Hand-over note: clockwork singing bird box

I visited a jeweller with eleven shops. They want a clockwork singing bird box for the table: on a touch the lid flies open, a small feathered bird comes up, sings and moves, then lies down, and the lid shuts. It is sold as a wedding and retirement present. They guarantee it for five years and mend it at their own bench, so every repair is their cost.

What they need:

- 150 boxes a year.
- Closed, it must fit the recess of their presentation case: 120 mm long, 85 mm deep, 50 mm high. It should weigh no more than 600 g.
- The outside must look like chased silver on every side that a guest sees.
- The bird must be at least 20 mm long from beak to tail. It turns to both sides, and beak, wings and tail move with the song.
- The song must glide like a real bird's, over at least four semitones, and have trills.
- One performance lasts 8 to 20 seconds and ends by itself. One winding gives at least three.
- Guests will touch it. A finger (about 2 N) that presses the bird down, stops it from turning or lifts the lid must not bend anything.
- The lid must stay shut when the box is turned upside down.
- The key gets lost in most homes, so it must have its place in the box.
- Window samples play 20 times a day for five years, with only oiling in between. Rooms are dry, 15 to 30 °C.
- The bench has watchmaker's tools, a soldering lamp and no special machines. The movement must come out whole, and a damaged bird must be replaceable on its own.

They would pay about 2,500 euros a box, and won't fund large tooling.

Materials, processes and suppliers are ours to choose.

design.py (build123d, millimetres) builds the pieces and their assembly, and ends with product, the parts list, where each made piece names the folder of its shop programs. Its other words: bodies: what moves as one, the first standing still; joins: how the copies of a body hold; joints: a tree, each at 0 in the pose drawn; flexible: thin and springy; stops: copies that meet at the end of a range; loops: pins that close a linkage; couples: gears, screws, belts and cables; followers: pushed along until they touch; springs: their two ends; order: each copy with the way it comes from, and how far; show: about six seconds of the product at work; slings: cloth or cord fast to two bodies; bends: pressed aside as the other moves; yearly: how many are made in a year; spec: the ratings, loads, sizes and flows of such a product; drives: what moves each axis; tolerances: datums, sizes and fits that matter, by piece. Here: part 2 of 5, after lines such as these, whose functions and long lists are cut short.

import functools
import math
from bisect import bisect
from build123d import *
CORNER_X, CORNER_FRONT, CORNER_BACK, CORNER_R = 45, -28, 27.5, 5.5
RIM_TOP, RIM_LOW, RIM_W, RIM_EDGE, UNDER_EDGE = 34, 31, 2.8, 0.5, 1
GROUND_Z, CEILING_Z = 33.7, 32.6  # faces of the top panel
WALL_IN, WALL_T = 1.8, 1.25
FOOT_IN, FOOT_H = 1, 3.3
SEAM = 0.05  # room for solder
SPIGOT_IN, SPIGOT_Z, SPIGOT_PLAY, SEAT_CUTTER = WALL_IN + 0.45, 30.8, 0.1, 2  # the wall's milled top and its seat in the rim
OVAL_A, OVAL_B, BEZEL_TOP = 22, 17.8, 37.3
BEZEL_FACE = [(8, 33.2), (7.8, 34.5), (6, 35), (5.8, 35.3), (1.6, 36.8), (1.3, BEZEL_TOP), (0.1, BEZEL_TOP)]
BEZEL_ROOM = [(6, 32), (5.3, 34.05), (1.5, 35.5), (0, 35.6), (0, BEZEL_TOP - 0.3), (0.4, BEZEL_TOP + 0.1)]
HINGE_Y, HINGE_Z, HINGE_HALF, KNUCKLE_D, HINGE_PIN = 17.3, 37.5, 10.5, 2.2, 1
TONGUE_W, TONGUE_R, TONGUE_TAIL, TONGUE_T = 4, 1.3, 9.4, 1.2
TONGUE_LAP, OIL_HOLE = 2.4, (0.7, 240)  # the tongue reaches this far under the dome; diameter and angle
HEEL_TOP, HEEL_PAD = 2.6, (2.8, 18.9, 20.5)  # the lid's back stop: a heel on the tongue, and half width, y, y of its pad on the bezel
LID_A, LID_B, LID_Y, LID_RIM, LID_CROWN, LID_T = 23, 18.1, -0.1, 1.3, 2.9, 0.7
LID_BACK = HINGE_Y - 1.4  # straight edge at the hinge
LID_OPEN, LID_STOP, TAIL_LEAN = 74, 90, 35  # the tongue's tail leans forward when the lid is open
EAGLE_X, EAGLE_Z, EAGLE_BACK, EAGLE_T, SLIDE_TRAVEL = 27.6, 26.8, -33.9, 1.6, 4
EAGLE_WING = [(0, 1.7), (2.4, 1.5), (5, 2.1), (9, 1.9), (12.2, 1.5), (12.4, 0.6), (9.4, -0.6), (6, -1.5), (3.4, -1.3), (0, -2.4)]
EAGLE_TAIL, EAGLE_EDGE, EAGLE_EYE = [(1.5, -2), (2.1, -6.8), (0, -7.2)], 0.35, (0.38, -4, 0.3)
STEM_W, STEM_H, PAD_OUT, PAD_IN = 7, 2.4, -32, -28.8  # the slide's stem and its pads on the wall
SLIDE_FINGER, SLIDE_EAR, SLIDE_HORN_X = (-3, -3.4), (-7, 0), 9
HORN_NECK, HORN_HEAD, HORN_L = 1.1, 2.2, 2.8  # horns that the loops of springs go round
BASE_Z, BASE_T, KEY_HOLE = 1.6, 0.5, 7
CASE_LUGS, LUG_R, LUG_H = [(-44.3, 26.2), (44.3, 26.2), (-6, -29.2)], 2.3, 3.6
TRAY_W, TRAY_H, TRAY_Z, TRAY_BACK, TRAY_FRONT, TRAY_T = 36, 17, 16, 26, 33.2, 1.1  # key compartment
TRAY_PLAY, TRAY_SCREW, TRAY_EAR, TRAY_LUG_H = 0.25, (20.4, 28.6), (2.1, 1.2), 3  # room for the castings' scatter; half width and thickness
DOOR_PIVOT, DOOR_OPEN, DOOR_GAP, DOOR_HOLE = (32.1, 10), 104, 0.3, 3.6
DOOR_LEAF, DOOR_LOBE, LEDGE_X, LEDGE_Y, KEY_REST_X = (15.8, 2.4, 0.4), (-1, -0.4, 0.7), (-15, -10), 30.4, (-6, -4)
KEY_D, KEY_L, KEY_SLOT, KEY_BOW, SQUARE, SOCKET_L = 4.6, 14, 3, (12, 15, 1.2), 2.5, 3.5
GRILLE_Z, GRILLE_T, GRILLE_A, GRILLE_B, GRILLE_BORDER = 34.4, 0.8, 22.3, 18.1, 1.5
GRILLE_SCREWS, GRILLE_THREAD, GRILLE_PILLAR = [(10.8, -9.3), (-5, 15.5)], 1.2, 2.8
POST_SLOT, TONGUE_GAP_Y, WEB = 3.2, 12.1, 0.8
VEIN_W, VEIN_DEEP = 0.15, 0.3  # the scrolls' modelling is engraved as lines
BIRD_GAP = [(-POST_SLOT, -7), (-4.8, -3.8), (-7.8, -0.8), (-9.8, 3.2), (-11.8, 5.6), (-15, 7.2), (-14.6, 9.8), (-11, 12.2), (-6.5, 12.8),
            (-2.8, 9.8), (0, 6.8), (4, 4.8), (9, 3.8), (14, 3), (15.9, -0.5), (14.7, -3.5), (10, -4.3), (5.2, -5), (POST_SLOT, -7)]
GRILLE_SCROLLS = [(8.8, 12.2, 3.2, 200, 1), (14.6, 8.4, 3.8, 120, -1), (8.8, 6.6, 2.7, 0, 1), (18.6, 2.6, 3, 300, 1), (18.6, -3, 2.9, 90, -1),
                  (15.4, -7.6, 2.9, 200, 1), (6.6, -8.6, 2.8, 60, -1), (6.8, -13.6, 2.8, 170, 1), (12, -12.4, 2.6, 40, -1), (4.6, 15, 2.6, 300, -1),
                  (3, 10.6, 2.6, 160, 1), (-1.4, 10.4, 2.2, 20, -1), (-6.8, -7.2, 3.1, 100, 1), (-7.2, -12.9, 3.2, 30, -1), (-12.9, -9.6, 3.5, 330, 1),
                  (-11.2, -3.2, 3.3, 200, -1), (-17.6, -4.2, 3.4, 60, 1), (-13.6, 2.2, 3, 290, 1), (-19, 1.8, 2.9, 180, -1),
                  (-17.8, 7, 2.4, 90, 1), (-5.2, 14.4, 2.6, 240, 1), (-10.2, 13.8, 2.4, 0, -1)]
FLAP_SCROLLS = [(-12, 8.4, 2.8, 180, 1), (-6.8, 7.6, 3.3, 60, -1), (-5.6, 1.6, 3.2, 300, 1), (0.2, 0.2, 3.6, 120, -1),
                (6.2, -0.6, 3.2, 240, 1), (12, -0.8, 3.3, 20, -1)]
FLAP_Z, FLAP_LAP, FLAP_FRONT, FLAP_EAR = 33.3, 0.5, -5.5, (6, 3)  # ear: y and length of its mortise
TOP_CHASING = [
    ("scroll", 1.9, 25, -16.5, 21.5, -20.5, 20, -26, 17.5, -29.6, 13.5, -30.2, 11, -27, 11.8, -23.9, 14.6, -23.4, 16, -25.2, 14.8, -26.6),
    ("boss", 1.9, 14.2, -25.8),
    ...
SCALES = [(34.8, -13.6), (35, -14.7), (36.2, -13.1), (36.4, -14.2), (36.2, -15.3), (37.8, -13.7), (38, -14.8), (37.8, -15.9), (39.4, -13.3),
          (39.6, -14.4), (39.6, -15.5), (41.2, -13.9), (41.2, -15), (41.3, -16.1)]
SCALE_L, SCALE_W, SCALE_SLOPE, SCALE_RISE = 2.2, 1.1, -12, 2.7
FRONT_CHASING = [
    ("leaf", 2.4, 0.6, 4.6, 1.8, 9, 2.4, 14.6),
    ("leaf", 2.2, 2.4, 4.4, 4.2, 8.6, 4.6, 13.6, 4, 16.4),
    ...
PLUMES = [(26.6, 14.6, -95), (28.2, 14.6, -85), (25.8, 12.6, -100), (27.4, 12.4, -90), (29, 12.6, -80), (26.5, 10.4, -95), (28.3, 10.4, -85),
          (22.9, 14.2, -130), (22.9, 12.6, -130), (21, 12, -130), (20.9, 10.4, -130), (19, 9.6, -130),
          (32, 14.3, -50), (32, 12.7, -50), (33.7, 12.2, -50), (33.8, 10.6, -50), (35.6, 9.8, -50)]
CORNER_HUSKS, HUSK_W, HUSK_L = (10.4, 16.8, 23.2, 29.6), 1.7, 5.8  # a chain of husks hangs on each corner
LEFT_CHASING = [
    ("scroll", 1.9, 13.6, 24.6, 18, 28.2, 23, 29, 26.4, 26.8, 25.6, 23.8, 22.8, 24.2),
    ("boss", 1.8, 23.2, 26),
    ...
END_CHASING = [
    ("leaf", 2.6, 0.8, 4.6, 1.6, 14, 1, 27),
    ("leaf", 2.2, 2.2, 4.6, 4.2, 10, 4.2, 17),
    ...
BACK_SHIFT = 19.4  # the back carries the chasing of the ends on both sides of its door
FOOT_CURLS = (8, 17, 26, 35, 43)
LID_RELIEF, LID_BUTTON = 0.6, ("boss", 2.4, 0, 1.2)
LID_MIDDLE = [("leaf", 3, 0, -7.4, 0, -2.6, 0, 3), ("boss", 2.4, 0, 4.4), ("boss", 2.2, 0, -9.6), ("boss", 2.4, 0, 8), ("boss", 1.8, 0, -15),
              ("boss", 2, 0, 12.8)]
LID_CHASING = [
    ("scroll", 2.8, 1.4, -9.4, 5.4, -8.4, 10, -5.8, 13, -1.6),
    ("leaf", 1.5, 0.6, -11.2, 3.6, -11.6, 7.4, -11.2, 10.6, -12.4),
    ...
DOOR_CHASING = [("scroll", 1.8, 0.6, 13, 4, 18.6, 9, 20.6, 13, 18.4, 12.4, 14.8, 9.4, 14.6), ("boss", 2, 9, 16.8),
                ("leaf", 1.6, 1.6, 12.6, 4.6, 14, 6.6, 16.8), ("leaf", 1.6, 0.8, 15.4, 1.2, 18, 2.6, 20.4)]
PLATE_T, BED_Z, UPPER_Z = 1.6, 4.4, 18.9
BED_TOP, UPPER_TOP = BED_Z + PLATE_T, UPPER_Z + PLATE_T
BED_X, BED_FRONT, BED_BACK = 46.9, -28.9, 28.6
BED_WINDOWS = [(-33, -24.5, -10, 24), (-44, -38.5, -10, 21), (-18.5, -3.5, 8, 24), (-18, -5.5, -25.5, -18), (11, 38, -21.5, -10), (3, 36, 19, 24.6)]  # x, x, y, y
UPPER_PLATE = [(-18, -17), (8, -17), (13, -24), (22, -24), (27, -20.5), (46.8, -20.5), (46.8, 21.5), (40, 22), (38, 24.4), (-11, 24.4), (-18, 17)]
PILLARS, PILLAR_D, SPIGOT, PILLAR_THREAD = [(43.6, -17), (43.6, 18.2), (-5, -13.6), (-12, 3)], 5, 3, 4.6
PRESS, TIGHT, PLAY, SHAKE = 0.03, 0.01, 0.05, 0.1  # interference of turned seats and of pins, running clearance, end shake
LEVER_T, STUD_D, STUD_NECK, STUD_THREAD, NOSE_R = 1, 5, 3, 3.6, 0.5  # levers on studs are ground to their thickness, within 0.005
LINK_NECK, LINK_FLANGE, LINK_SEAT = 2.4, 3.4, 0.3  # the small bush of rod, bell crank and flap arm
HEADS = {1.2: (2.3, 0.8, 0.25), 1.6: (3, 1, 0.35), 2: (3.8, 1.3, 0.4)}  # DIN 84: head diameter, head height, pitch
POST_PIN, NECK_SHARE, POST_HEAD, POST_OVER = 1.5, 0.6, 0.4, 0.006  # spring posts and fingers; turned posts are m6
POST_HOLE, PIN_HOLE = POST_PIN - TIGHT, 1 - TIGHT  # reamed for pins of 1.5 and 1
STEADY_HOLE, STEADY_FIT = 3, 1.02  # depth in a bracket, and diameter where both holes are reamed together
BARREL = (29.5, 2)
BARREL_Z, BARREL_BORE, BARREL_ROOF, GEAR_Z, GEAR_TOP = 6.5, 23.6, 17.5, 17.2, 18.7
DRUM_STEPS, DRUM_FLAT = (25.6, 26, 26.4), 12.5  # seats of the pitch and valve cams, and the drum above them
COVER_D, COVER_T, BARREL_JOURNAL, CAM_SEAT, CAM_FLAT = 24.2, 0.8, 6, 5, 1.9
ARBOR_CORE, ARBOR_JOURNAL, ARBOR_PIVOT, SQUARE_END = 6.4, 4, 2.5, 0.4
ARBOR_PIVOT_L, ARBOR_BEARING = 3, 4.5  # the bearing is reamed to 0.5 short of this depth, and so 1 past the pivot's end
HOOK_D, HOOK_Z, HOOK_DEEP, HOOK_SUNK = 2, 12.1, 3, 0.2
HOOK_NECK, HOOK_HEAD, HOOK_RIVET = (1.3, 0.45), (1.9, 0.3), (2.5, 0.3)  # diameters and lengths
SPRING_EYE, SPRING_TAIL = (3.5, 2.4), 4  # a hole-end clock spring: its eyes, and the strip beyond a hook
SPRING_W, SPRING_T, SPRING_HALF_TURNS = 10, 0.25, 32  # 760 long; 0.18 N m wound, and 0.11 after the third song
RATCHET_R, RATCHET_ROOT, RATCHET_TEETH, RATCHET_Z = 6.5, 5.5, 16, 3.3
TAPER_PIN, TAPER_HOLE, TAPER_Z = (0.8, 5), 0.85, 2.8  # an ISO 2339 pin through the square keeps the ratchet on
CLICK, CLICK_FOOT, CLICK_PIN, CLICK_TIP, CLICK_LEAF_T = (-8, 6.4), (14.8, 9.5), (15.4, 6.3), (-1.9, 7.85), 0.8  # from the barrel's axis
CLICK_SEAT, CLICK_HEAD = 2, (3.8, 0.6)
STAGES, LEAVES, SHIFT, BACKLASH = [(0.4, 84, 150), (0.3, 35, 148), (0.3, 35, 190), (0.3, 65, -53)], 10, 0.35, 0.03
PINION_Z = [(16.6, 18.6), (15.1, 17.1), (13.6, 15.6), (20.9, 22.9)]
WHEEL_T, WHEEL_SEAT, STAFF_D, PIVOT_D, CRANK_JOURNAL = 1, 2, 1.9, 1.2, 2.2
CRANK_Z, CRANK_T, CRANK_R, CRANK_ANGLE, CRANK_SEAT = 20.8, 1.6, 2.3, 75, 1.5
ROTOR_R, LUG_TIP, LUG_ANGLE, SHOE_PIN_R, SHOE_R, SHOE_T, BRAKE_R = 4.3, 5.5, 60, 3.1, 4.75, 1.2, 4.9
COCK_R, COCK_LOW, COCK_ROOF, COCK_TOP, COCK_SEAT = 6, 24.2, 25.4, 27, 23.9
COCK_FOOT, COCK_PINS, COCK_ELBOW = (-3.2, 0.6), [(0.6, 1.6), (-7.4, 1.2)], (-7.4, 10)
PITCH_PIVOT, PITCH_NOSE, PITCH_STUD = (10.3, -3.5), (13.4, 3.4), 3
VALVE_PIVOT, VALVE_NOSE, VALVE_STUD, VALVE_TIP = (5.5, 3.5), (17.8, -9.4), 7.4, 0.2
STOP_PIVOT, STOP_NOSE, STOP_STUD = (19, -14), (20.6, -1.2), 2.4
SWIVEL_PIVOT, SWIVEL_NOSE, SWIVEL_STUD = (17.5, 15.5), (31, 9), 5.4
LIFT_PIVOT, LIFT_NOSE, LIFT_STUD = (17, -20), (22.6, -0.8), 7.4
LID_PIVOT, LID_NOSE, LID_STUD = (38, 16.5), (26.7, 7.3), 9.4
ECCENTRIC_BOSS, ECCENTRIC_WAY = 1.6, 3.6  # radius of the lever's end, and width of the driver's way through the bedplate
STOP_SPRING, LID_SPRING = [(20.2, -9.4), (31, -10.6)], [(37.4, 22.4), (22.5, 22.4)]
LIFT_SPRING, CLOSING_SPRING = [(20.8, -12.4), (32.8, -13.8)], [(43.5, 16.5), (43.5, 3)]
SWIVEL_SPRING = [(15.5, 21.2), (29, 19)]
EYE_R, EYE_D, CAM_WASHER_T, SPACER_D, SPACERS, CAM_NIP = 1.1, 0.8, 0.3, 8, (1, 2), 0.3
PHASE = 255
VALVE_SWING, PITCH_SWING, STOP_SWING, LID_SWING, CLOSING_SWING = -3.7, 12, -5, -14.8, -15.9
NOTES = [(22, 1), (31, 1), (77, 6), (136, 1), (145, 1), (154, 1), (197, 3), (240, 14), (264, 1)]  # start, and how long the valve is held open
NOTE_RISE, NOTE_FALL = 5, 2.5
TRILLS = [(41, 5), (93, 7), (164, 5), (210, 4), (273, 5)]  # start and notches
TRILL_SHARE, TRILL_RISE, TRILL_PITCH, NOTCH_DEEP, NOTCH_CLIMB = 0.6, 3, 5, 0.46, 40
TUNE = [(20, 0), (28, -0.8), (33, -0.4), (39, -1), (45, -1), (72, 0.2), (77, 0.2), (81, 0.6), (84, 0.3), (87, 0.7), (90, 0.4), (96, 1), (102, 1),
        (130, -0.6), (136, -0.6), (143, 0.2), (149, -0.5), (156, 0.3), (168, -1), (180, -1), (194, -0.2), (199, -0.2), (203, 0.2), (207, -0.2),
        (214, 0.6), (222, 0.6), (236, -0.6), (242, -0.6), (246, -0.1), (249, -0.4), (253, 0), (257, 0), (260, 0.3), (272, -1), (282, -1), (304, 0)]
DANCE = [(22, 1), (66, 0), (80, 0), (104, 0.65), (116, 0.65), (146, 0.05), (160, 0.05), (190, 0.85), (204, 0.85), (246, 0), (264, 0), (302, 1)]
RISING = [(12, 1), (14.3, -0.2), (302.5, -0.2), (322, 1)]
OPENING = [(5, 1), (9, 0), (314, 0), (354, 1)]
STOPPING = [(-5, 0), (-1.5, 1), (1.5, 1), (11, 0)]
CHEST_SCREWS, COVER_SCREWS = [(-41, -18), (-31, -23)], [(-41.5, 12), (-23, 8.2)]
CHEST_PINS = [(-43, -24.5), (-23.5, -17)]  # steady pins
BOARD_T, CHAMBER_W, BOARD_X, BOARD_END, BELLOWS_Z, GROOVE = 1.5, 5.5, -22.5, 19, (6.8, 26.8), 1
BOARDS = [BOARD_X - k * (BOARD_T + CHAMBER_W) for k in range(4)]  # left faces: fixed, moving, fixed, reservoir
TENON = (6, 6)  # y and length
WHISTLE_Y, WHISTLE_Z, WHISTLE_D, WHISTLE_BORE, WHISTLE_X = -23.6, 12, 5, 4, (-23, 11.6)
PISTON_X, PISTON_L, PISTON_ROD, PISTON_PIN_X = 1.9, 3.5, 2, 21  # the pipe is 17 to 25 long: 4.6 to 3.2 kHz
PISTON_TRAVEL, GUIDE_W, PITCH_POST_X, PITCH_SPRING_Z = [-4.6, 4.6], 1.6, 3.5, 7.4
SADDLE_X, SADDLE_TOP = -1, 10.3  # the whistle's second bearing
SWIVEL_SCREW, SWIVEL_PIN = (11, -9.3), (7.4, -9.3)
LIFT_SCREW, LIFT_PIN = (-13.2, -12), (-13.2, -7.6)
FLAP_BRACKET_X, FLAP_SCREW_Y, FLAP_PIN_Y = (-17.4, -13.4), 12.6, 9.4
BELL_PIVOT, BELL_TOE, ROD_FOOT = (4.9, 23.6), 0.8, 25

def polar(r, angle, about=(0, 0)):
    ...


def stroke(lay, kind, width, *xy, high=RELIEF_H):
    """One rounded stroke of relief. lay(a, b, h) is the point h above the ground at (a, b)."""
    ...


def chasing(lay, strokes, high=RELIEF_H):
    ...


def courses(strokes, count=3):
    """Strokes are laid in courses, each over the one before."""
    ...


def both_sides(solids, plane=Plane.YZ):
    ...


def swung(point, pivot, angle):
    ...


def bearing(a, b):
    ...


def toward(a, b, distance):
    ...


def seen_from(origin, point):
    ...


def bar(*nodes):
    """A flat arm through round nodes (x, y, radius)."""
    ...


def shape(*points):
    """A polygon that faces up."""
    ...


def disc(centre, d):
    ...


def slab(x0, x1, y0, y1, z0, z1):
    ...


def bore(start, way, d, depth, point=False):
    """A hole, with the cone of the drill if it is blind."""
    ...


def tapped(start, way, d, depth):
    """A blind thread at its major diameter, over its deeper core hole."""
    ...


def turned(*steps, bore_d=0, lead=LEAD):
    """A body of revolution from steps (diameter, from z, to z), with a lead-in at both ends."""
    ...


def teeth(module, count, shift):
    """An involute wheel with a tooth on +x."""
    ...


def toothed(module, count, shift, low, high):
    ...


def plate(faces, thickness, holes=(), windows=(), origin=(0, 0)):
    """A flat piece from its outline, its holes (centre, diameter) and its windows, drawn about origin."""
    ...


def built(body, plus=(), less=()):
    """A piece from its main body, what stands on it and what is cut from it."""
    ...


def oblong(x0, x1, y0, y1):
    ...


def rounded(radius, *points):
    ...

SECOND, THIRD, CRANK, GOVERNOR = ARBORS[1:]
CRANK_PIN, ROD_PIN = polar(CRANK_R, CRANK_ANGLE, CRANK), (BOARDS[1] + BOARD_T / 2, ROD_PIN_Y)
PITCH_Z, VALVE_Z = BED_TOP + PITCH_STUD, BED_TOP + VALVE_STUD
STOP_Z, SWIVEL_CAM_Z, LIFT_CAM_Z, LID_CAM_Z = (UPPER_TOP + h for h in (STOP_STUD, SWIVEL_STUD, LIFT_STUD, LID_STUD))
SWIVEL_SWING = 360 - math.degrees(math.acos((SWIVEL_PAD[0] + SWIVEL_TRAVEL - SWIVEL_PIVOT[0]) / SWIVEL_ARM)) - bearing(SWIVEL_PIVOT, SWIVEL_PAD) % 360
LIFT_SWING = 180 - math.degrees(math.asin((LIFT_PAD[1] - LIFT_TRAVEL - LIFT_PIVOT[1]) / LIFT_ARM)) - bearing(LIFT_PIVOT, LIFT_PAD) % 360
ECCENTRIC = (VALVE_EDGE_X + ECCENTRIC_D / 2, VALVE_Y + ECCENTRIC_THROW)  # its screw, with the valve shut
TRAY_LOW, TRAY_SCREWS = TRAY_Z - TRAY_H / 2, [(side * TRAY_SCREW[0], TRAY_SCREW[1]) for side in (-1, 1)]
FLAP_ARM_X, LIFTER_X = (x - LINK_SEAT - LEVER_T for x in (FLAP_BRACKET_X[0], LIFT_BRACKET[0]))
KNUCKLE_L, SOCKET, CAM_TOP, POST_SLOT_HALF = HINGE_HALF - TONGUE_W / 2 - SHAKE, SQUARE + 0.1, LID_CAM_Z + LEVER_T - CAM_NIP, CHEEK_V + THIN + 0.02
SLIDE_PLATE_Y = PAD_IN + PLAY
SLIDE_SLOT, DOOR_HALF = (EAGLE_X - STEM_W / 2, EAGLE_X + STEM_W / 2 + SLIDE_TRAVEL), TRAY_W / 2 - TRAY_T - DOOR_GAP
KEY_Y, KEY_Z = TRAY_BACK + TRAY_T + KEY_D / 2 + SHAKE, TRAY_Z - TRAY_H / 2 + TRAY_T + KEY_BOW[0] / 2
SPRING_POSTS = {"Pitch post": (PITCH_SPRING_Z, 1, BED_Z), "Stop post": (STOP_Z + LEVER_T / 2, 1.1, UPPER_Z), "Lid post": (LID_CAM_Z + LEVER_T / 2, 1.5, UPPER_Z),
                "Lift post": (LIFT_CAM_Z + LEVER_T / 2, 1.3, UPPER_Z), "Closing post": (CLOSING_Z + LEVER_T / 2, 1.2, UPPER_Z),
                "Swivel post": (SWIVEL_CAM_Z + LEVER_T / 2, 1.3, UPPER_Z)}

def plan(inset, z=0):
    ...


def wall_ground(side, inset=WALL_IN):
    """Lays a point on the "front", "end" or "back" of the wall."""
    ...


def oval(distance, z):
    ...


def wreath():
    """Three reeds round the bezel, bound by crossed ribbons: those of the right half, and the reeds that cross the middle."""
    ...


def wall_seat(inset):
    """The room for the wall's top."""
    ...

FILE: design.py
def top_casting():
    quarter = chasing(lambda x, y, h: (x, y, GROUND_Z + h), TOP_CHASING)
    scales = [("leaf", SCALE_W, *root, *polar(SCALE_L, SCALE_SLOPE, root)) for root in SCALES]
    quarter += chasing(lambda x, y, h: (x, y, GROUND_Z + SCALE_RISE * h), scales)
    half, front, back = HEEL_PAD
    way = shape((HINGE_Y - 2.8, 33), (back + 1.4, 33), (front, BEZEL_TOP - 0.6), (front, 42), (HINGE_Y - 2.8, 42))
    side, middle = wreath()
    with BuildPart() as top:
        extrude(plan(0, RIM_LOW), RIM_TOP - RIM_LOW, dir=(0, 0, 1))
        fillet(top.edges().group_by(Axis.Z)[-1], RIM_EDGE)
        fillet(top.faces().sort_by(Axis.Z)[0].edges(), UNDER_EDGE)
        extrude(plan(RIM_W, GROUND_Z), 1, dir=(0, 0, 1), mode=Mode.SUBTRACT)
        add(Solid.make_loft([oval(*row) for row in BEZEL_FACE], ruled=True))
        add(wall_seat(SPIGOT_IN + 0.35), mode=Mode.SUBTRACT)  # with stock for the mill
        add(Solid.make_loft([oval(*row) for row in BEZEL_ROOM], ruled=True), mode=Mode.SUBTRACT)
        with Locations(Pos(0, HINGE_Y, HINGE_Z) * Rot(0, 90, 0)):
            Cylinder(KNUCKLE_D / 2 + 0.02, 2 * HINGE_HALF + 0.2, mode=Mode.SUBTRACT)  # seat of the knuckles
        add(slab(-half, half, front - 0.1, back, BEZEL_TOP - 1.2, BEZEL_TOP))  # pad for the tongue's heel
        add(along_x(way, -TONGUE_W / 2 - 0.2, TONGUE_W / 2 + 0.2), mode=Mode.SUBTRACT)  # way of the tongue
        split(bisect_by=Plane.YZ)  # the right half is chased, and the left is its mirror image
        for course in courses(side + both_sides(quarter, Plane.XZ)):
            add(course)
        mirror(about=Plane.YZ)
        add(middle)
    return top.part


def make_top():
    return built(top_casting(), less=[wall_seat(SPIGOT_IN - SPIGOT_PLAY)])


def wall_chasing():
    foot = [("scroll", 0.7, x - 4, 1.1, x - 1.6, 2.2, x + 0.6, 2.2, x + 0.9, 1.3, x - 0.1, 1.2) for x in FOOT_CURLS]
    back = wall_ground("back")
    front = chasing(wall_ground("front"), FRONT_CHASING) + chasing(wall_ground("front", FOOT_IN), foot)
    left = [one.mirror(Plane.YZ) for one in chasing(wall_ground("front"), LEFT_CHASING)]
    end = both_sides(chasing(wall_ground("end"), END_CHASING), Plane.XZ)
    for y, angle in ((CORNER_FRONT, -45), (CORNER_BACK, 45)):
        r = CORNER_R - WALL_IN
        end += chasing(lambda a, z, h: (*polar(r + h, angle + math.degrees(a / r), (CORNER_X, y)), z),
                       [("leaf", HUSK_W, 0, z, 0, z - HUSK_L) for z in CORNER_HUSKS])
    return both_sides(front + end + chasing(lambda a, z, h: back(a + BACK_SHIFT, z, h), END_CHASING)) + left


def wall_plumes():
    front = wall_ground("front")
    return both_sides(chasing(lambda x, z, h: front(x, z, SCALE_RISE * h), [("leaf", SCALE_W, x, z, *polar(SCALE_L, way, (x, z))) for x, z, way in PLUMES]))


def tray_plan(inset):
    """The key compartment's outline, as seen from the back."""
    x, z = TRAY_W / 2 - inset, TRAY_H / 2 - inset
    return rounded(1.6 - inset, (-x, TRAY_Z - z), (x, TRAY_Z - z), (x, TRAY_Z + z), (-x, TRAY_Z + z))


def along_y(face, y0, y1):
    """A face drawn in (x, z), from y0 to y1."""
    return Solid.extrude(Pos(0, y0, 0) * (Plane.XZ * face), (0, y1 - y0, 0))


def along_x(face, x0, x1):
    """A face drawn in (y, z), from x0 to x1."""
    return Solid.extrude(Pos(x0, 0, 0) * (Plane.YZ * face), (x1 - x0, 0, 0))


def lug_plans():
    """The lugs that the movement is screwed to: one on the front, and one in each corner of the back."""
    def lug(x, y):
        if y < 0:
            return bar((x, y, LUG_R), (x, y - 6, LUG_R))[0]
        a, b = x - math.copysign(LUG_R, x), x + math.copysign(10, x)
        return rounded(LUG_R, (a, y - LUG_R), (b, y - LUG_R), (b, y + 10), (a, y + 10))
    return [(lug(x, y) & plan(WALL_IN + WALL_T / 2)).face() for x, y in CASE_LUGS]


def tray_lug_plans():
    """The lugs that the key compartment is screwed to."""
    half = TRAY_EAR[0]
    return [(rounded(1, (x - half, y - half), (x + half, y - half), (x + half, y + 8), (x - half, y + 8)) & plan(WALL_IN + WALL_T / 2)).face()
            for x, y in TRAY_SCREWS]


def horn(at, neck, foot):
    """It stands along y, and a spring's loop lies round its neck at y = neck."""
    head, waist = HORN_HEAD / 2, HORN_NECK / 2
    side = [(head, foot), (head, neck - HORN_L / 2), (waist, neck - HORN_L / 2), (waist, neck + HORN_L / 2), (head, neck + HORN_L / 2), (head, neck + HORN_L / 2 + 0.8)]
    return shape(*((at + x, y) for x, y in side), *((at - x, y) for x, y in side[::-1]))


def wall_casting():
    left, right = SLIDE_SLOT
    with BuildPart() as wall:
        extrude(plan(FOOT_IN), FOOT_H, dir=(0, 0, 1))
        fillet(wall.edges().group_by(Axis.Z)[-1], 0.6)
        fillet(wall.faces().sort_by(Axis.Z)[0].edges(), UNDER_EDGE)
        extrude(plan(WALL_IN, 1), CEILING_Z - 1, dir=(0, 0, 1))
        extrude(plan(WALL_IN + WALL_T, -1), RIM_TOP + 2, dir=(0, 0, 1), mode=Mode.SUBTRACT)
        for lug in lug_plans():
            extrude(Pos(0, 0, BED_TOP) * lug, LUG_H, dir=(0, 0, 1))
        for lug in tray_lug_plans():
            extrude(Pos(0, 0, TRAY_LOW + TRAY_EAR[1]) * lug, TRAY_LUG_H, dir=(0, 0, 1))
        add(slab(left - 1.6, right + 1.6, PAD_OUT, PAD_IN, EAGLE_Z - 2.6, EAGLE_Z + 2.6))  # guide of the slide
        add(slab(left, right, PAD_OUT - 2, PAD_IN + 1, EAGLE_Z - STEM_H / 2 - 0.2, EAGLE_Z + STEM_H / 2 + 0.2), mode=Mode.SUBTRACT)
        extrude(Pos(0, 0, EAGLE_Z) * horn(SLIDE_HORN_X - HORN_NECK / 2, SLIDE_PLATE_Y + LEVER_T / 2, -32.4), HORN_NECK / 2, both=True)  # for the slide's spring
        add(along_y(tray_plan(-TRAY_PLAY), 30, 36), mode=Mode.SUBTRACT)
        add(wall_chasing())
        add(wall_plumes())
    return wall.part


def make_wall():
    rebate = Solid.extrude((plan(0, SPIGOT_Z) - plan(SPIGOT_IN, SPIGOT_Z)).face(), (0, 0, RIM_TOP - SPIGOT_Z))
    return built(wall_casting(), less=[rebate, *(bore((x, y, BED_TOP), (0, 0, 1), 2, LUG_H) for x, y in CASE_LUGS),
                                       *(bore((x, y, TRAY_LOW + TRAY_EAR[1]), (0, 0, 1), 1.6, TRAY_LUG_H) for x, y in TRAY_SCREWS)])


def dome(xx, yy, inside):
    """The height of the lid's ground, from the squares of a place about its middle."""
    return LID_RIM - LID_T * inside + LID_CROWN * (1 - xx / LID_A ** 2 - yy / LID_B ** 2)


def lid_form(inside, deep=2):
    """All that lies under the embossed dome, or under its inner face."""
    drop, span = LID_T * inside, LID_A + 2
    pole = lambda i, j: (i * span, LID_Y + j * span, dome((2 * i * i - 1) * span ** 2, (2 * j * j - 1) * span ** 2, inside))
    lay = lambda x, y, h: (x, y, dome(x * x, (y - LID_Y) ** 2, inside) + h)
    with BuildPart() as form:
        with BuildSketch(Plane.XY.offset(-deep)):
            with Locations((0, LID_Y)):
                Ellipse(LID_A - drop, LID_B - drop)
            with Locations((0, LID_BACK - drop)):
                Rectangle(2 * LID_A, 5, align=(Align.CENTER, Align.MIN), mode=Mode.SUBTRACT)
        extrude(amount=10)
        add(Solid.extrude(Face.make_bezier_surface([[pole(i, j) for j in (-1, 0, 1)] for i in (-1, 0, 1)]), (0, 0, -12)), mode=Mode.INTERSECT)
        add(both_sides(chasing(lay, LID_CHASING, LID_RELIEF)) + chasing(lay, LID_MIDDLE, LID_RELIEF))
        add(stroke(lambda x, y, h: lay(x, y, 1.2 * h), *LID_BUTTON))
    return form.part


def make_lid():
    with BuildPart() as lid:
        add(lid_form(False, 0))
        add(lid_form(True), mode=Mode.SUBTRACT)
    return lid.part


def tongue_casting():
    """The lid's hinge tongue about its pin, as it lies with the lid shut. It clasps the lid's rim, and laps under its dome."""
    tail = polar(TONGUE_TAIL - TONGUE_T / 2, LID_OPEN - TAIL_LEAN - 90)
    outer, inner, rim = LID_BACK - HINGE_Y, LID_BACK - HINGE_Y - LID_T - SEAM, BEZEL_TOP + PLAY - HINGE_Z
    under = lambda y: (y, rim + dome(TONGUE_W ** 2 / 4, (y + HINGE_Y - LID_Y) ** 2, True) - 0.02)
    end, heel = under(inner - TONGUE_LAP), HINGE_Z - BEZEL_TOP
    with BuildPart() as tongue:
        with BuildSketch(Plane.YZ):
            Circle(TONGUE_R)
            add(bar((0, 0, TONGUE_T / 2), (*tail, TONGUE_T / 2)))
            add(shape((heel, -1.1), (heel, HEEL_TOP), (outer + 0.5, HEEL_TOP), (outer, HEEL_TOP - 0.7), (outer, rim), (inner, rim), under(inner), end,
                      (end[0], end[1] - 0.8), (inner - 1, 0.2), (inner - 0.7, -1.1)))
        extrude(amount=TONGUE_W / 2, both=True)
    return tongue.part


def oil_hole():
    """As (start, way, diameter, depth)."""
    d, angle = OIL_HOLE
    return (0, *polar(TONGUE_R + 0.3, angle)), (0, *polar(-1, angle)), d, TONGUE_R


def make_tongue():
    return built(tongue_casting(), less=[bore((-TONGUE_W / 2, 0, 0), (1, 0, 0), HINGE_PIN + PLAY, TONGUE_W), bore(*oil_hole())])


def make_knuckle():
    return built(turned((KNUCKLE_D, 0, KNUCKLE_L), bore_d=HINGE_PIN + PLAY))


def make_eagle():
    """The start slide, about the middle of its stem, on the back of its wings."""
    lay = lambda x, z, h: (x, -EAGLE_T - h, z)
    mirrored = lambda points: [(-x, z) for x, z in points[::-1] if x]
    feathers = [("leaf", 1.1, 2.6 + 1.5 * k, 0.5, 3.4 + 1.6 * k, 0.15 * k - 0.3, 4.2 + 1.7 * k, 0.3 * k - 1.1) for k in range(5)]
    feathers += [("reed", 1.2, 2.6, 0.9, 5, 1.4, 9, 1.25, 12, 1.05), ("leaf", 0.9, 0.7, -3.6, 0.8, -5, 1, -6.6)]
    pad, inner = PAD_OUT - EAGLE_BACK - PLAY, PAD_IN - EAGLE_BACK + PLAY
    with BuildPart() as eagle:
        add(along_y(rounded(0.4, *EAGLE_WING[1:-1], *EAGLE_TAIL, *mirrored(EAGLE_TAIL), *mirrored(EAGLE_WING[1:-1])), 0, -EAGLE_T))
        fillet(eagle.faces().sort_by(Axis.Y)[-1].edges(), EAGLE_EDGE)
        add(both_sides(chasing(lay, feathers)))
        with BuildSketch(Plane.XZ.offset(EAGLE_T - 0.2)):  # breast and neck
            with Locations((0, -1)):
                Ellipse(2.2, 2.6)
        with BuildSketch(Plane.XZ.offset(2.2)):
            with Locations((0, -0.4)):
                Ellipse(1.85, 1.9)
        with BuildSketch(Plane.XZ.offset(3.4)):
            Ellipse(1.35, 1.35)
        loft()
        with Locations((0, -3.3, 0)):
            Sphere(1.3)
        with Locations(EAGLE_EYE, (-EAGLE_EYE[0], *EAGLE_EYE[1:])):
            Sphere(0.6)
        add(Solid.make_cone(0.7, 0.3, 1.2, Plane((0, -4, -0.3), z_dir=(0, -1, 0))))  # beak
        add(slab(-STEM_W / 2 - 1, STEM_W / 2 + 1, -EAGLE_T, pad, -STEM_H / 2 - 0.5, STEM_H / 2 + 0.5))  # pad
        add(slab(-STEM_W / 2, STEM_W / 2, 0, inner + LEVER_T, -STEM_H / 2, STEM_H / 2))  # stem, through the wall and the slide plate
    return eagle.part


def make_slide_plate():
    """It is soldered on the stem over a shim, which sets the slide's play."""
    faces = [rounded(0.8, (-5, -2.4), (5, -2.4), (5, 2.4), (-5, 2.4)), *bar((-3, 0, 1.8), (*SLIDE_FINGER, 1.7)), *bar((-4, 0, 1.4), (*SLIDE_EAR, EYE_R))]
    x, z = STEM_W / 2 + SEAM, STEM_H / 2 + SEAM
    return plate(faces, LEVER_T, [(SLIDE_FINGER, POST_HOLE), (SLIDE_EAR, EYE_D)], [oblong(-x, x, -z, z)])


def make_base():
    return plate([plan(WALL_IN + WALL_T + 0.35)], BASE_T, [(BARREL, KEY_HOLE), *((lug, 2.2) for lug in CASE_LUGS)])


def make_base_spacer():
    return built(turned((4, 0, BED_Z - BASE_Z - BASE_T), bore_d=2.2))


def compartment_casting():
    low, high = TRAY_Z - TRAY_H / 2, TRAY_Z + TRAY_H / 2
    stop = slab(-4, 4, TRAY_BACK + 0.5, TRAY_FRONT - TRAY_T, high - TRAY_T - 0.9, high - 0.5)
    ledge = slab(*LEDGE_X, TRAY_BACK + 0.5, LEDGE_Y, low + 0.5, KEY_Z - KEY_D / 2)  # it carries the door's leaf and the key's pipe
    rest = slab(*KEY_REST_X, TRAY_BACK + 0.5, KEY_Y + 0.3, low + 0.5, KEY_Z - KEY_D / 2)
    tray = along_y(tray_plan(0), TRAY_BACK, TRAY_FRONT).cut(along_y(tray_plan(TRAY_T), TRAY_BACK + TRAY_T, TRAY_FRONT + 1))
    (x, y), (half, thick) = TRAY_SCREW, TRAY_EAR
    ear = slab(TRAY_W / 2 - 1.6, x + half, TRAY_BACK, y + half, low, low + thick) - along_y(tray_plan(TRAY_T), 0, TRAY_FRONT)
    return built(tray, [stop, ledge, rest, *both_sides([ear])])


def make_key_compartment():
    return built(compartment_casting(), less=[*(bore((side * TRAY_W / 2, *DOOR_PIVOT), (-side, 0, 0), 1 + PLAY, TRAY_T + 0.5) for side in (-1, 1)),
                                              *(bore((x, y, TRAY_LOW), (0, 0, 1), 2, TRAY_EAR[1]) for x, y in TRAY_SCREWS)])


def door_casting():
    y, z = DOOR_PIVOT
    with BuildPart() as door:
        add(along_y(tray_plan(TRAY_T + DOOR_GAP), TRAY_FRONT - TRAY_T, TRAY_FRONT))
        add(slab(-TRAY_W, TRAY_W, 0, 40, 0, z), mode=Mode.SUBTRACT)
        add(bore((-DOOR_HALF, y, z), (1, 0, 0), 2 * TRAY_T, 2 * DOOR_HALF))  # knuckle
        add(along_x(bar((y, z, TRAY_T - 0.05), (y + DOOR_LOBE[0], z + DOOR_LOBE[1], DOOR_LOBE[2]))[0], -0.4, 1))  # lobe
        add(slab(-3, 3, TRAY_FRONT - 0.5, TRAY_FRONT + 1.1, TRAY_Z + 5.4, TRAY_Z + 6.6))  # nail grip
        add(both_sides(chasing(lambda x, z, h: (x, TRAY_FRONT + h, z), DOOR_CHASING)))
    return door.part


def make_door():
    return built(door_casting(), less=[bore((side * DOOR_HALF, *DOOR_PIVOT), (-side, 0, 0), PIN_HOLE, DOOR_HOLE, True) for side in (-1, 1)])

def make_door_spring():
    """A leaf that holds the door shut, past the centre of its lobe. It is drawn 0.4 into the lobe, which is its preload."""
    length, width, thickness = DOOR_LEAF
    return plate([rounded(0.5, (0, -width / 2), (length, -width / 2), (length, width / 2), (0, width / 2))], thickness)


def key_pipe_blank():
    return turned((KEY_D, 0, KEY_L), lead=0.2)


def make_key_pipe():
    half, slot = SOCKET / 2, KEY_BOW[2] / 2 + 0.02
    return built(key_pipe_blank(), less=[bore((0, 0, 0), (0, 0, 1), SOCKET, SOCKET_L + 1, True), slab(-half, half, -half, half, 0, SOCKET_L),
                                         slab(-5, 5, -slot, slot, KEY_L - KEY_SLOT, KEY_L)])


def make_key_bow():
    width, length, thickness = KEY_BOW
    return plate([disc((0, length - width / 2), width), oblong(-KEY_D / 2, KEY_D / 2, 0, 5)], thickness, windows=[disc((0, length - width / 2 + 0.5), 6)])


# ================================================================ grille and flap
def bird_gap():
    """The opening that the bird lies down through. Its lobes run smoothly into the slot for the post."""
    lobes = Edge.make_spline([Vector(p) for p in BIRD_GAP], [Vector(0, 1), Vector(0, -1)], scale=False)
    corners = [BIRD_GAP[-1], (POST_SLOT, -25), (-POST_SLOT, -25), BIRD_GAP[0]]
    return Wire([lobes, *(Edge.make_line(a, b) for a, b in zip(corners, corners[1:]))])


def facing_up(wire):
    face = Face(wire)
    return face if face.normal_at().Z > 0 else -face


def piercings(field, scrolls):
    """The openings that a set of scrolls leaves in a field."""
    openings = list(field.cut(*(disc((x, y), 2 * r) for x, y, r, *_ in scrolls)).faces())
    for x, y, r, angle, hand in scrolls:
        room = r - WEB
        eye_r = 0.5 * room + 0.3
        eye = polar(room - eye_r + 0.2, angle, (x, y))
        leaves = [bar((*polar(eye_r - 0.3, angle + hand * a, eye), WEB / 2), (*polar(room + 0.2, angle + hand * (a + 55), (x, y)), WEB / 2))[0]
                  for a in ((95, 175) if r > 3 else (140,))]
        others = [disc((u, v), 2 * s - 0.6) for u, v, s, *_ in scrolls if (u, v) != (x, y)]
        inside = disc((x, y), 2 * room).cut(disc(eye, 2 * eye_r), *leaves, *others)
        if eye_r > 1.45:
            inside += disc(eye, 2 * eye_r - 1.2) - disc(polar(0.5, angle + hand * 110, eye), 2 * eye_r - 1.7)
        openings += [face for part in inside.faces() if (cut := part & field) for face in cut.faces()]
    return [face for face in openings if face.area > 0.45 and 2 * face.area / face.outer_wire().length > 0.3]


def veins(field, scrolls):
    """The line that is engraved along each scroll, as (x, y, radius, from angle, to angle)."""
    lines = []
    for k, (x, y, r, angle, _) in enumerate(scrolls):
        spots = {a: polar(r - WEB / 2, a, (x, y)) for a in range(angle + 10, angle + 360, 10)}
        free = "".join(" x"[any(face.is_inside(p) for face in field.faces()) and all(math.dist(p, (u, v)) > s - 0.1 for u, v, s, *_ in scrolls[:k])]
                       for p in spots.values())
        run = max(free.split(), key=len, default="")
        if len(run) > 5:
            start = list(spots)[free.index(run)]
            lines.append((x, y, r - WEB / 2, start, start + 10 * (len(run) - 1)))
    return lines


def engraved(lines):
    def groove(x, y, r, start, end):
        section = Pos(x, y, 0) * Rot(0, 0, start) * (Plane.XZ * oblong(r - VEIN_W / 2, r + VEIN_W / 2, GRILLE_T - VEIN_DEEP, GRILLE_T + 1))
        return Solid.revolve(section, end - start, Axis((x, y, 0), (0, 0, 1)))
    return [groove(*line) for line in lines]


def grille_field():
    tongue = TONGUE_W / 2 + 0.3 + WEB
    return Face(Wire([Edge.make_ellipse(GRILLE_A - GRILLE_BORDER, GRILLE_B - GRILLE_BORDER)])).cut(
        facing_up(bird_gap().offset_2d(1)), oblong(-tongue, tongue, TONGUE_GAP_Y - WEB, 25), *(disc(screw, 3.6) for screw in GRILLE_SCREWS))


def flap_field():
    return facing_up(bird_gap().offset_2d(-0.5)) - oblong(-30, 30, -30, FLAP_FRONT + 1)


def grille_blank():
    tongue = TONGUE_W / 2 + 0.3
    with BuildPart() as grille:
        with BuildSketch():
            Ellipse(GRILLE_A, GRILLE_B)
            add([facing_up(bird_gap()), oblong(-tongue, tongue, TONGUE_GAP_Y, 25)], mode=Mode.SUBTRACT)
            add(piercings(grille_field(), GRILLE_SCROLLS), mode=Mode.SUBTRACT)
            with Locations(*GRILLE_SCREWS):
                Circle(GRILLE_THREAD / 2 + 0.15, mode=Mode.SUBTRACT)
        extrude(amount=GRILLE_T)
    return grille.part


def make_grille():
    return built(grille_blank(), less=[engraved(veins(grille_field(), GRILLE_SCROLLS))])


def flap_blank():
    gap, front = bird_gap(), oblong(-30, 30, -30, FLAP_FRONT)
    y, length = FLAP_EAR
    with BuildPart() as flap:
        with BuildSketch():
            add(facing_up(gap.offset_2d(FLAP_LAP)))
            add(rounded(0.6, (FLAP_ARM_X - 0.9, y - length), (-13, y - 1), (-13, y + length), (FLAP_ARM_X - 0.9, y + length)))
            add([front, oblong(FLAP_ARM_X - SEAM, FLAP_ARM_X + LEVER_T + SEAM, y - length / 2 - SEAM, y + length / 2 + SEAM)], mode=Mode.SUBTRACT)
            add(piercings(flap_field(), FLAP_SCROLLS), mode=Mode.SUBTRACT)
        extrude(amount=GRILLE_T)
    return flap.part


def make_flap():
    return built(flap_blank(), less=[engraved(veins(flap_field(), FLAP_SCROLLS))])


def make_grille_pillar():
    length = GRILLE_Z - COCK_TOP
    return built(turned((2 + 2 * TIGHT, COCK_LOW - COCK_TOP + 0.3, 0), (GRILLE_PILLAR, 0, length)), less=[tapped((0, 0, length), (0, 0, -1), GRILLE_THREAD, 2)])


# ================================================================ frame
def make_bedplate():
    y, length = TENON
    holes = [(BARREL, ARBOR_JOURNAL), *((p, PIVOT_D) for p in (SECOND, THIRD, CRANK)), *((p, SPIGOT) for p in (*PILLARS, PITCH_PIVOT, VALVE_PIVOT)),
             ((SADDLE_X, WHISTLE_Y), SPIGOT), *((p, PIN_HOLE) for p in CHEST_PINS),
             *((p, 2.2) for p in CASE_LUGS + CHEST_SCREWS), ((PITCH_POST_X, WHISTLE_Y), POST_HOLE),
             (beside_barrel(CLICK), CLICK_SEAT), (beside_barrel(CLICK_FOOT), 1.6), (beside_barrel(CLICK_PIN), PIN_HOLE)]
    guide = bar(*((PISTON_PIN_X + x, WHISTLE_Y, GUIDE_W / 2) for x in (PISTON_TRAVEL[0] - 0.3, PISTON_TRAVEL[1] + 0.3)))  # keeps the piston from turning
    driver_way = bar((*ECCENTRIC, ECCENTRIC_WAY / 2), (*swung(ECCENTRIC, VALVE_PIVOT, VALVE_SWING), ECCENTRIC_WAY / 2))
    mortises = [oblong(x - 0.1, x + BOARD_T + 0.1, y - length / 2 - 0.15, y + length / 2 + 0.15) for x in BOARDS[::2]]
    windows = [rounded(2, (a, c), (b, c), (b, d), (a, d)) for a, b, c, d in BED_WINDOWS]
    outline = rounded(2, (-BED_X, BED_FRONT), (BED_X, BED_FRONT), (BED_X, BED_BACK), (-BED_X, BED_BACK))
    return plate([outline, *bar((*CASE_LUGS[2], 2.1), (CASE_LUGS[2][0], -24, 6))], PLATE_T, holes, mortises + windows + guide + driver_way)


def beside_barrel(point):
    return BARREL[0] + point[0], BARREL[1] + point[1]


def make_upper_plate():
    flap_x = sum(FLAP_BRACKET_X) / 2
    holes = [(BARREL, BARREL_JOURNAL), *((p, PIVOT_D) for p in (SECOND, THIRD, GOVERNOR)), (CRANK, CRANK_JOURNAL), (COCK_FOOT, 1.6),
             *((p, SPIGOT) for p in (*PILLARS, STOP_PIVOT, SWIVEL_PIVOT, LIFT_PIVOT, LID_PIVOT)),
             *((post, POST_HOLE) for _, post in (STOP_SPRING, LID_SPRING, LIFT_SPRING, CLOSING_SPRING, SWIVEL_SPRING)),
             *((p, 2.2) for p in (SWIVEL_SCREW, LIFT_SCREW, (flap_x, FLAP_SCREW_Y))),
             *((p, PIN_HOLE) for p in (SWIVEL_PIN, LIFT_PIN, *COCK_PINS, (flap_x, FLAP_PIN_Y)))]
    way = rounded(0.6, (BELL_PIVOT[0] - 2.4, -14.2), (BELL_PIVOT[0] + 2.2, -14.2), (BELL_PIVOT[0] + 2.2, -11.4), (BELL_PIVOT[0] - 2.4, -11.4))
    return plate([rounded(2, *UPPER_PLATE)], PLATE_T, holes, [way])


def make_pillar():
    top, spigot = UPPER_Z - BED_TOP, PLATE_T - SHAKE
    body = turned((SPIGOT - PLAY, -spigot, 0), (PILLAR_D, 0, top), (SPIGOT - PLAY, top, top + spigot), lead=0.15)
    return built(body, less=[tapped((0, 0, top + spigot), (0, 0, -1), 2, PILLAR_THREAD), tapped((0, 0, -spigot), (0, 0, 1), 2, PILLAR_THREAD)])


def make_lever_stud(height, levers=1):
    """It is pressed into a plate. The screw clamps its end, and leaves the lever free."""
    top = height + levers * LEVER_T + PLAY
    body = turned((SPIGOT + PRESS, -PLATE_T, 0), (STUD_D, 0, height), (STUD_NECK - PLAY, height, top), bore_d=2 - HEADS[2][2])
    return built(body, less=[bore((0, 0, top), (0, 0, -1), 2, STUD_THREAD)])


def post_neck(name):
    """The neck that keeps a spring's loop on its post, as (diameter, z, z)."""
    loop, half, _ = SPRING_POSTS[name]
    return round(NECK_SHARE * POST_PIN, 2), loop - half, loop + half


def make_spring_post(name):
    d, neck = POST_PIN + POST_OVER, post_neck(name)
    return built(turned((d, SPRING_POSTS[name][2], neck[1]), neck, (d, neck[2], neck[2] + POST_HEAD)))


def make_link_bush():
    return built(turned((LINK_FLANGE, 0, LINK_SEAT), (LINK_NECK - PLAY, LINK_SEAT, LINK_SEAT + LEVER_T + SHAKE), bore_d=1.65, lead=0))


def make_click_pin():
    """It is pressed into the bedplate up to its shoulder, and leaves the click free."""
    head, high = CLICK_HEAD
    return built(turned((head, RATCHET_Z - high, RATCHET_Z), (LINK_NECK - PLAY, RATCHET_Z, BED_Z), (CLICK_SEAT + PRESS, BED_Z, BED_TOP)))


# ================================================================ motor
def barrel_blank():
    low, middle, high = DRUM_STEPS
    module, count, _ = STAGES[0]
    body = turned((low - 0.04, BARREL_Z, PITCH_Z + LEVER_T), (middle - 0.04, PITCH_Z + LEVER_T, VALVE_Z + LEVER_T), (high, VALVE_Z + LEVER_T, GEAR_Z),
                  (module * (count + 2 - 2 * SHIFT), GEAR_Z, GEAR_TOP), (8, GEAR_TOP, UPPER_Z - SHAKE), (BARREL_JOURNAL - PLAY, UPPER_Z - SHAKE, STOP_Z),
                  (CAM_SEAT - 0.04, STOP_Z, CAM_TOP))
    room = turned((COVER_D, BARREL_Z, BARREL_Z + COVER_T), (BARREL_BORE, BARREL_Z + COVER_T, BARREL_ROOF), lead=0)
    return body.cut(room, bore((0, 0, BARREL_ROOF), (0, 0, 1), ARBOR_PIVOT, ARBOR_BEARING, True), tapped((0, 0, CAM_TOP), (0, 0, -1), 1.6, 3.2))


def make_barrel():
    module, count, _ = STAGES[0]
    with BuildPart() as barrel:
        add(barrel_blank())
        add(bore((0, 0, GEAR_Z), (0, 0, 1), 40, GEAR_TOP - GEAR_Z) - toothed(module, count, -SHIFT, GEAR_Z - 1, GEAR_TOP + 1), mode=Mode.SUBTRACT)
        add(slab(DRUM_FLAT - 0.02, 20, -10, 10, BARREL_Z, VALVE_Z + LEVER_T), mode=Mode.SUBTRACT)  # flats that set the cams in phase
        add(slab(CAM_FLAT - 0.02, 5, -5, 5, STOP_Z, RIM_TOP), mode=Mode.SUBTRACT)
        add(bore((-BARREL_BORE / 2 + 1, 0, HOOK_Z), (-1, 0, 0), HOOK_D, 4), mode=Mode.SUBTRACT)  # seat of the hook
    return barrel.part


def make_barrel_cover():
    return built(turned((8, BED_TOP + PLAY - BARREL_Z, 0), (COVER_D + 2 * PRESS, 0, COVER_T), bore_d=ARBOR_JOURNAL))


def arbor_steps():
    low, high = BARREL_Z + COVER_T + PLAY, BARREL_ROOF - PLAY
    return (ARBOR_JOURNAL - PLAY, SQUARE_END, low), (ARBOR_CORE, low, high), (ARBOR_PIVOT - PLAY, high, BARREL_ROOF + ARBOR_PIVOT_L)


def arbor_holes():
    """For the spring's hook and the ratchet's pin, as (start, way, diameter, depth)."""
    return ((0, -ARBOR_CORE / 2, HOOK_Z), (0, 1, 0), HOOK_D, HOOK_DEEP + 0.7), ((0, -SQUARE / 2, TAPER_Z), (0, 1, 0), TAPER_HOLE, SQUARE + 1)


def make_barrel_arbor():
    half, end = SQUARE / 2, RATCHET_Z + LEVER_T
    flats = slab(-5, 5, -5, 5, 0, end) - slab(-half, half, -half, half, -1, end + 1)
    return built(turned(*arbor_steps()), less=[flats, *(bore(*hole, True) for hole in arbor_holes())])


def hook_end(sunk=0):
    """The neck that lies in the spring's eye and the head that keeps it there, from the face that the spring lies on."""
    (neck, length), (head, high) = HOOK_NECK, HOOK_HEAD
    return (neck, -sunk, length), (head, length, length + high)


def make_arbor_hook():
    """It is pressed in lightly, since the arbor is hard; the spring's coils lie over its head, and keep it in."""
    return built(turned((HOOK_D + 2 * TIGHT, -HOOK_DEEP, -HOOK_SUNK), *hook_end(HOOK_SUNK), lead=0.05))


def make_barrel_hook():
    """It is pressed in from outside, and its outer head takes the pull of the fully wound spring."""
    (head, high), wall = HOOK_RIVET, (DRUM_STEPS[1] - 0.04 - BARREL_BORE) / 2
    return built(turned((head, -wall - high, -wall), (HOOK_D + 2 * TIGHT, -wall, 0), *hook_end(), lead=0.05))


def make_mainspring():
    """A bought spring, half wound. Its ends lie on core and wall, and the next coils ride over the hooks."""
    inner, outer, over = (ARBOR_CORE + SPRING_T) / 2 + 0.01, (BARREL_BORE - SPRING_T) / 2 - 0.01, HOOK_NECK[1] + HOOK_HEAD[1] + PLAY
    count = SPRING_HALF_TURNS - 4
    radii = [inner, inner, *(inner + over + (outer - inner - 2 * over) * k / count for k in range(count + 1)), outer, outer]
    sides = []
    for d in (SPRING_T / 2, -SPRING_T / 2):
        xs = [(-1) ** (k + 1) * (r + d) for k, r in enumerate(radii)]
        sides.append([Edge.make_three_point_arc((a, 0), ((a + b) / 2, (a - b) / 2), (b, 0)) for a, b in zip(xs, xs[1:])])
    caps = [Edge.make_line(sides[0][k] @ t, sides[1][k] @ t) for k, t in ((0, 0), (-1, 1))]
    low, (length, width), neck = BARREL_Z + COVER_T + SHAKE, SPRING_EYE, HOOK_NECK[0] / 2
    coil = Solid.extrude(Pos(0, 0, low) * Rot(0, 0, math.degrees(SPRING_TAIL / outer)) * Face(Wire(sides[0] + sides[1] + caps)), (0, 0, SPRING_W))
    span = (low + (SPRING_W - width) / 2, low + (SPRING_W + width) / 2)
    eyes = [slab(-neck, length - neck, -inner - 1, -1, *span) & bore((0, 0, 0), (0, 0, 1), 2 * inner + SPRING_T + 0.02, CAM_TOP),
            slab(-outer - 1, -outer + 1, -neck, length - neck, *span) - bore((0, 0, 0), (0, 0, 1), 2 * outer - SPRING_T - 0.02, CAM_TOP)]
    return built(coil, less=eyes)


def make_ratchet():
    """It slips on the winding square, between the bedplate and a cross pin."""
    points = [polar(r, 90 + 360 * k / RATCHET_TEETH) for k in range(RATCHET_TEETH) for r in (RATCHET_R, RATCHET_ROOT)]
    return plate([shape(*points)], LEVER_T, windows=[oblong(-SOCKET / 2, SOCKET / 2, -SOCKET / 2, SOCKET / 2)])


def make_click():
    blade = shape((-0.1, RATCHET_ROOT + 0.04), (-0.1, 6.9), (-1, 7.6), (-7.6, 8.2), (-7.6, 5.4), (-4.4, 6.6), (-2.4, 6.3))
    return plate([disc(CLICK, 4.2), blade], LEVER_T, [(CLICK, LINK_NECK)], origin=CLICK)


def make_click_spring():
    """Its tip is drawn 0.25 into the click, which is its preload."""
    leaf = bar((CLICK_FOOT[0] - 1, CLICK_FOOT[1] + 0.6, 0.3), (-1.6, 8.4, 0.22))
    faces = [*bar((*CLICK_FOOT, 1.9), (*CLICK_PIN, 1.4)), *leaf, *bar((-1.6, 8.4, 0.22), (*CLICK_TIP, 0.4))]
    return plate(faces, CLICK_LEAF_T, [(CLICK_FOOT, 1.7), (CLICK_PIN, 1.05)], origin=CLICK_FOOT)


# ================================================================ train and governor
def pinion_steps(stage):
    """The arbor that the wheel of that stage drives. It is hardened, its pivots and seats are ground, and its leaves polished."""
    low, high = PINION_Z[stage]
    head = (STAGES[stage][0] * (LEAVES + 2 + 2 * SHIFT), low, high)
    pivot, foot, neck = PIVOT_D - PLAY, BED_TOP + PLAY, UPPER_Z - SHAKE
    if stage < 2:
        return ((pivot, BED_Z + 0.2, foot), (STAFF_D, foot, low - WHEEL_T), (WHEEL_SEAT + PRESS, low - WHEEL_T, low), head,
                (STAFF_D, high, neck), (pivot, neck, UPPER_TOP - 0.2))
    if stage == 2:
        return ((pivot, BED_Z + 0.2, foot), (2.4, foot, low), head, (2.45, high, neck), (CRANK_JOURNAL - PLAY, neck, CRANK_Z),
                (CRANK_SEAT + 2 * TIGHT, CRANK_Z, CRANK_Z + CRANK_T - PLAY))
    return ((pivot, UPPER_Z + 0.2, UPPER_TOP + PLAY), (STAFF_D, UPPER_TOP + PLAY, low), head, (WHEEL_SEAT + PRESS, high, high + LEVER_T),
            (STAFF_D, high + LEVER_T, COCK_ROOF - SHAKE), (pivot, COCK_ROOF - SHAKE, COCK_TOP - SHAKE))


def gaps(module, count, shift, low, high):
    """What the hob takes from a blank."""
    return bore((0, 0, low), (0, 0, 1), module * (count + 6), high - low) - toothed(module, count, shift, low - 1, high + 1)


def make_pinion(stage):
    return built(turned(*pinion_steps(stage)), less=[gaps(STAGES[stage][0], LEAVES, SHIFT, *PINION_Z[stage])])


def make_train_wheel():
    module, count, _ = STAGES[1]
    return plate([teeth(module, count, -SHIFT)], WHEEL_T, [((0, 0), WHEEL_SEAT)])


def make_crank_wheel():
    module, count, _ = STAGES[3]
    crossings = [disc(polar(6.4, 30 + 60 * k), 4.2) for k in range(6)]
    return plate([teeth(module, count, -SHIFT)], CRANK_T, [((0, 0), CRANK_SEAT), ((CRANK_R, 0), 1.6)], crossings)


def make_bellows_rod():
    length = math.dist(CRANK_PIN, ROD_PIN)
    return plate([*bar((0, 0, 0.9), (length, 0, 0.9)), disc((0, 0), 4), disc((length, 0), 4)], LEVER_T, [((0, 0), LINK_NECK), ((length, 0), LINK_NECK)])


def make_governor_rotor():
    lug = oblong(0, LUG_TIP - 0.03, -0.5, 0.5)
    return plate([disc((0, 0), 2 * ROTOR_R), lug], LEVER_T, [((0, 0), WHEEL_SEAT), ((0, SHOE_PIN_R), PIN_HOLE), ((0, -SHOE_PIN_R), PIN_HOLE)])


def make_shoe_pin():
    return built(turned((1 + POST_OVER, 0, LEVER_T + SHOE_T)))


def make_governor_shoe():
    """It trails from its pin, and speed throws it against the drum."""
    with BuildPart() as shoe:
        with BuildSketch():
            with Locations((0, -SHOE_PIN_R)):
                add(disc((0, 0), 2 * SHOE_R) & shape((0, 0), *(polar(9, a) for a in (84, 130, 180, 225))))
                add(disc((0, 0), 3.4), mode=Mode.SUBTRACT)
            Circle(1.4)
            Circle(0.55, mode=Mode.SUBTRACT)
        extrude(amount=SHOE_T)
    return shoe.part


def cock_foot():
    return bar((*COCK_PINS[0], 1.3), (*COCK_FOOT, 2.6), (*COCK_PINS[1], 1.6))


def make_governor_bracket():
    """A cock on two steady pins. Its hollow is the brake drum, and its arm carries the grille's pillar."""
    with BuildPart() as cock:
        with BuildSketch(Plane.XY.offset(COCK_LOW)):
            add(bar((*GOVERNOR, COCK_R), (*COCK_FOOT, 2.6), (*COCK_PINS[1], 1.6), (*COCK_ELBOW, 1.6), (*GRILLE_SCREWS[1], 2)))
            offset(amount=1.6)  # inside corners for a cutter of 3
            offset(amount=-1.6)
        extrude(amount=COCK_TOP - COCK_LOW)
        with BuildSketch(Plane.XY.offset(UPPER_TOP)):
            add(cock_foot())
        extrude(amount=COCK_LOW - UPPER_TOP)
        add(bore((*GOVERNOR, COCK_LOW), (0, 0, 1), 2 * BRAKE_R, COCK_ROOF - COCK_LOW), mode=Mode.SUBTRACT)
        for centre, d, low in ((GOVERNOR, PIVOT_D, UPPER_TOP), (COCK_FOOT, 1.8, UPPER_TOP), (COCK_FOOT, 3.4, COCK_SEAT), (GRILLE_SCREWS[1], 2, COCK_LOW),
                               *((pin, STEADY_FIT, UPPER_TOP) for pin in COCK_PINS)):
            add(bore((*centre, low), (0, 0, 1), d, COCK_TOP - low), mode=Mode.SUBTRACT)
    return cock.part


# ================================================================ cams and levers
def nose_spot(pivot, nose, turn, phase):
    """Where a swung lever's nose lies on its cam at that phase."""
    return seen_from(BARREL, swung(swung(nose, pivot, turn), BARREL, phase - PHASE))


def cam(pivot, nose, swing, steps, seat, flat, notches=()):
    """The cam that swings a lever by steps of (phase, share of swing)."""
    spot = lambda phase, share: nose_spot(pivot, nose, swing * share, phase)
    steps = [*steps, (steps[0][0] + 360, steps[0][1])]
    path = Wire([Edge.make_three_point_arc(spot(a, u), spot((a + b) / 2, (u + v) / 2), spot(b, v)) for (a, u), (b, v) in zip(steps, steps[1:])])
    return plate([facing_up(path.offset_2d(-NOSE_R))], LEVER_T, windows=[disc((0, 0), seat) - oblong(flat, seat, -seat, seat), *notches])


def make_pitch_cam():
    return cam(PITCH_PIVOT, PITCH_NOSE, PITCH_SWING, TUNE, DRUM_STEPS[0], DRUM_FLAT)


def make_valve_cam():
    lobe = lambda at, rise, hold, share: [(at, 0), (at + rise, share), (at + rise + hold, share), (at + rise + hold + NOTE_FALL, 0)]
    lobes = [lobe(at, NOTE_RISE, hold, 1) for at, hold in NOTES] + [lobe(at, TRILL_RISE, (count + 0.4) * TRILL_PITCH, TRILL_SHARE) for at, count in TRILLS]
    notches = []
    for phase in (at + TRILL_RISE + (k + 0.7) * TRILL_PITCH for at, count in TRILLS for k in range(count)):
        floor = toward(nose_spot(VALVE_PIVOT, VALVE_NOSE, VALVE_SWING * TRILL_SHARE, phase), (0, 0), NOTCH_DEEP)
        notches += bar((*floor, NOSE_R), (*polar(1, bearing((0, 0), floor) + 90 - NOTCH_CLIMB, floor), NOSE_R))
    return cam(VALVE_PIVOT, VALVE_NOSE, VALVE_SWING, sorted(sum(lobes, [])), DRUM_STEPS[1], DRUM_FLAT, notches)


def make_stop_cam():
    return cam(STOP_PIVOT, STOP_NOSE, STOP_SWING, STOPPING, CAM_SEAT, CAM_FLAT)


def make_swivel_cam():
    return cam(SWIVEL_PIVOT, SWIVEL_NOSE, SWIVEL_SWING, DANCE, CAM_SEAT, CAM_FLAT)


def make_lift_cam():
    return cam(LIFT_PIVOT, LIFT_NOSE, LIFT_SWING, RISING, CAM_SEAT, CAM_FLAT)


def make_lid_cam():
    return cam(LID_PIVOT, LID_NOSE, LID_SWING, OPENING, CAM_SEAT, CAM_FLAT)


def make_cam_spacer(length):
    return built(turned((SPACER_D, 0, length), bore_d=CAM_SEAT))


def make_cam_washer():
    return plate([disc((0, 0), SPACER_D)], CAM_WASHER_T, [((0, 0), 1.7)])


def heel(nose, reach):
    """The node behind a lever's nose."""
    return (*toward(nose, BARREL, -reach), 1)
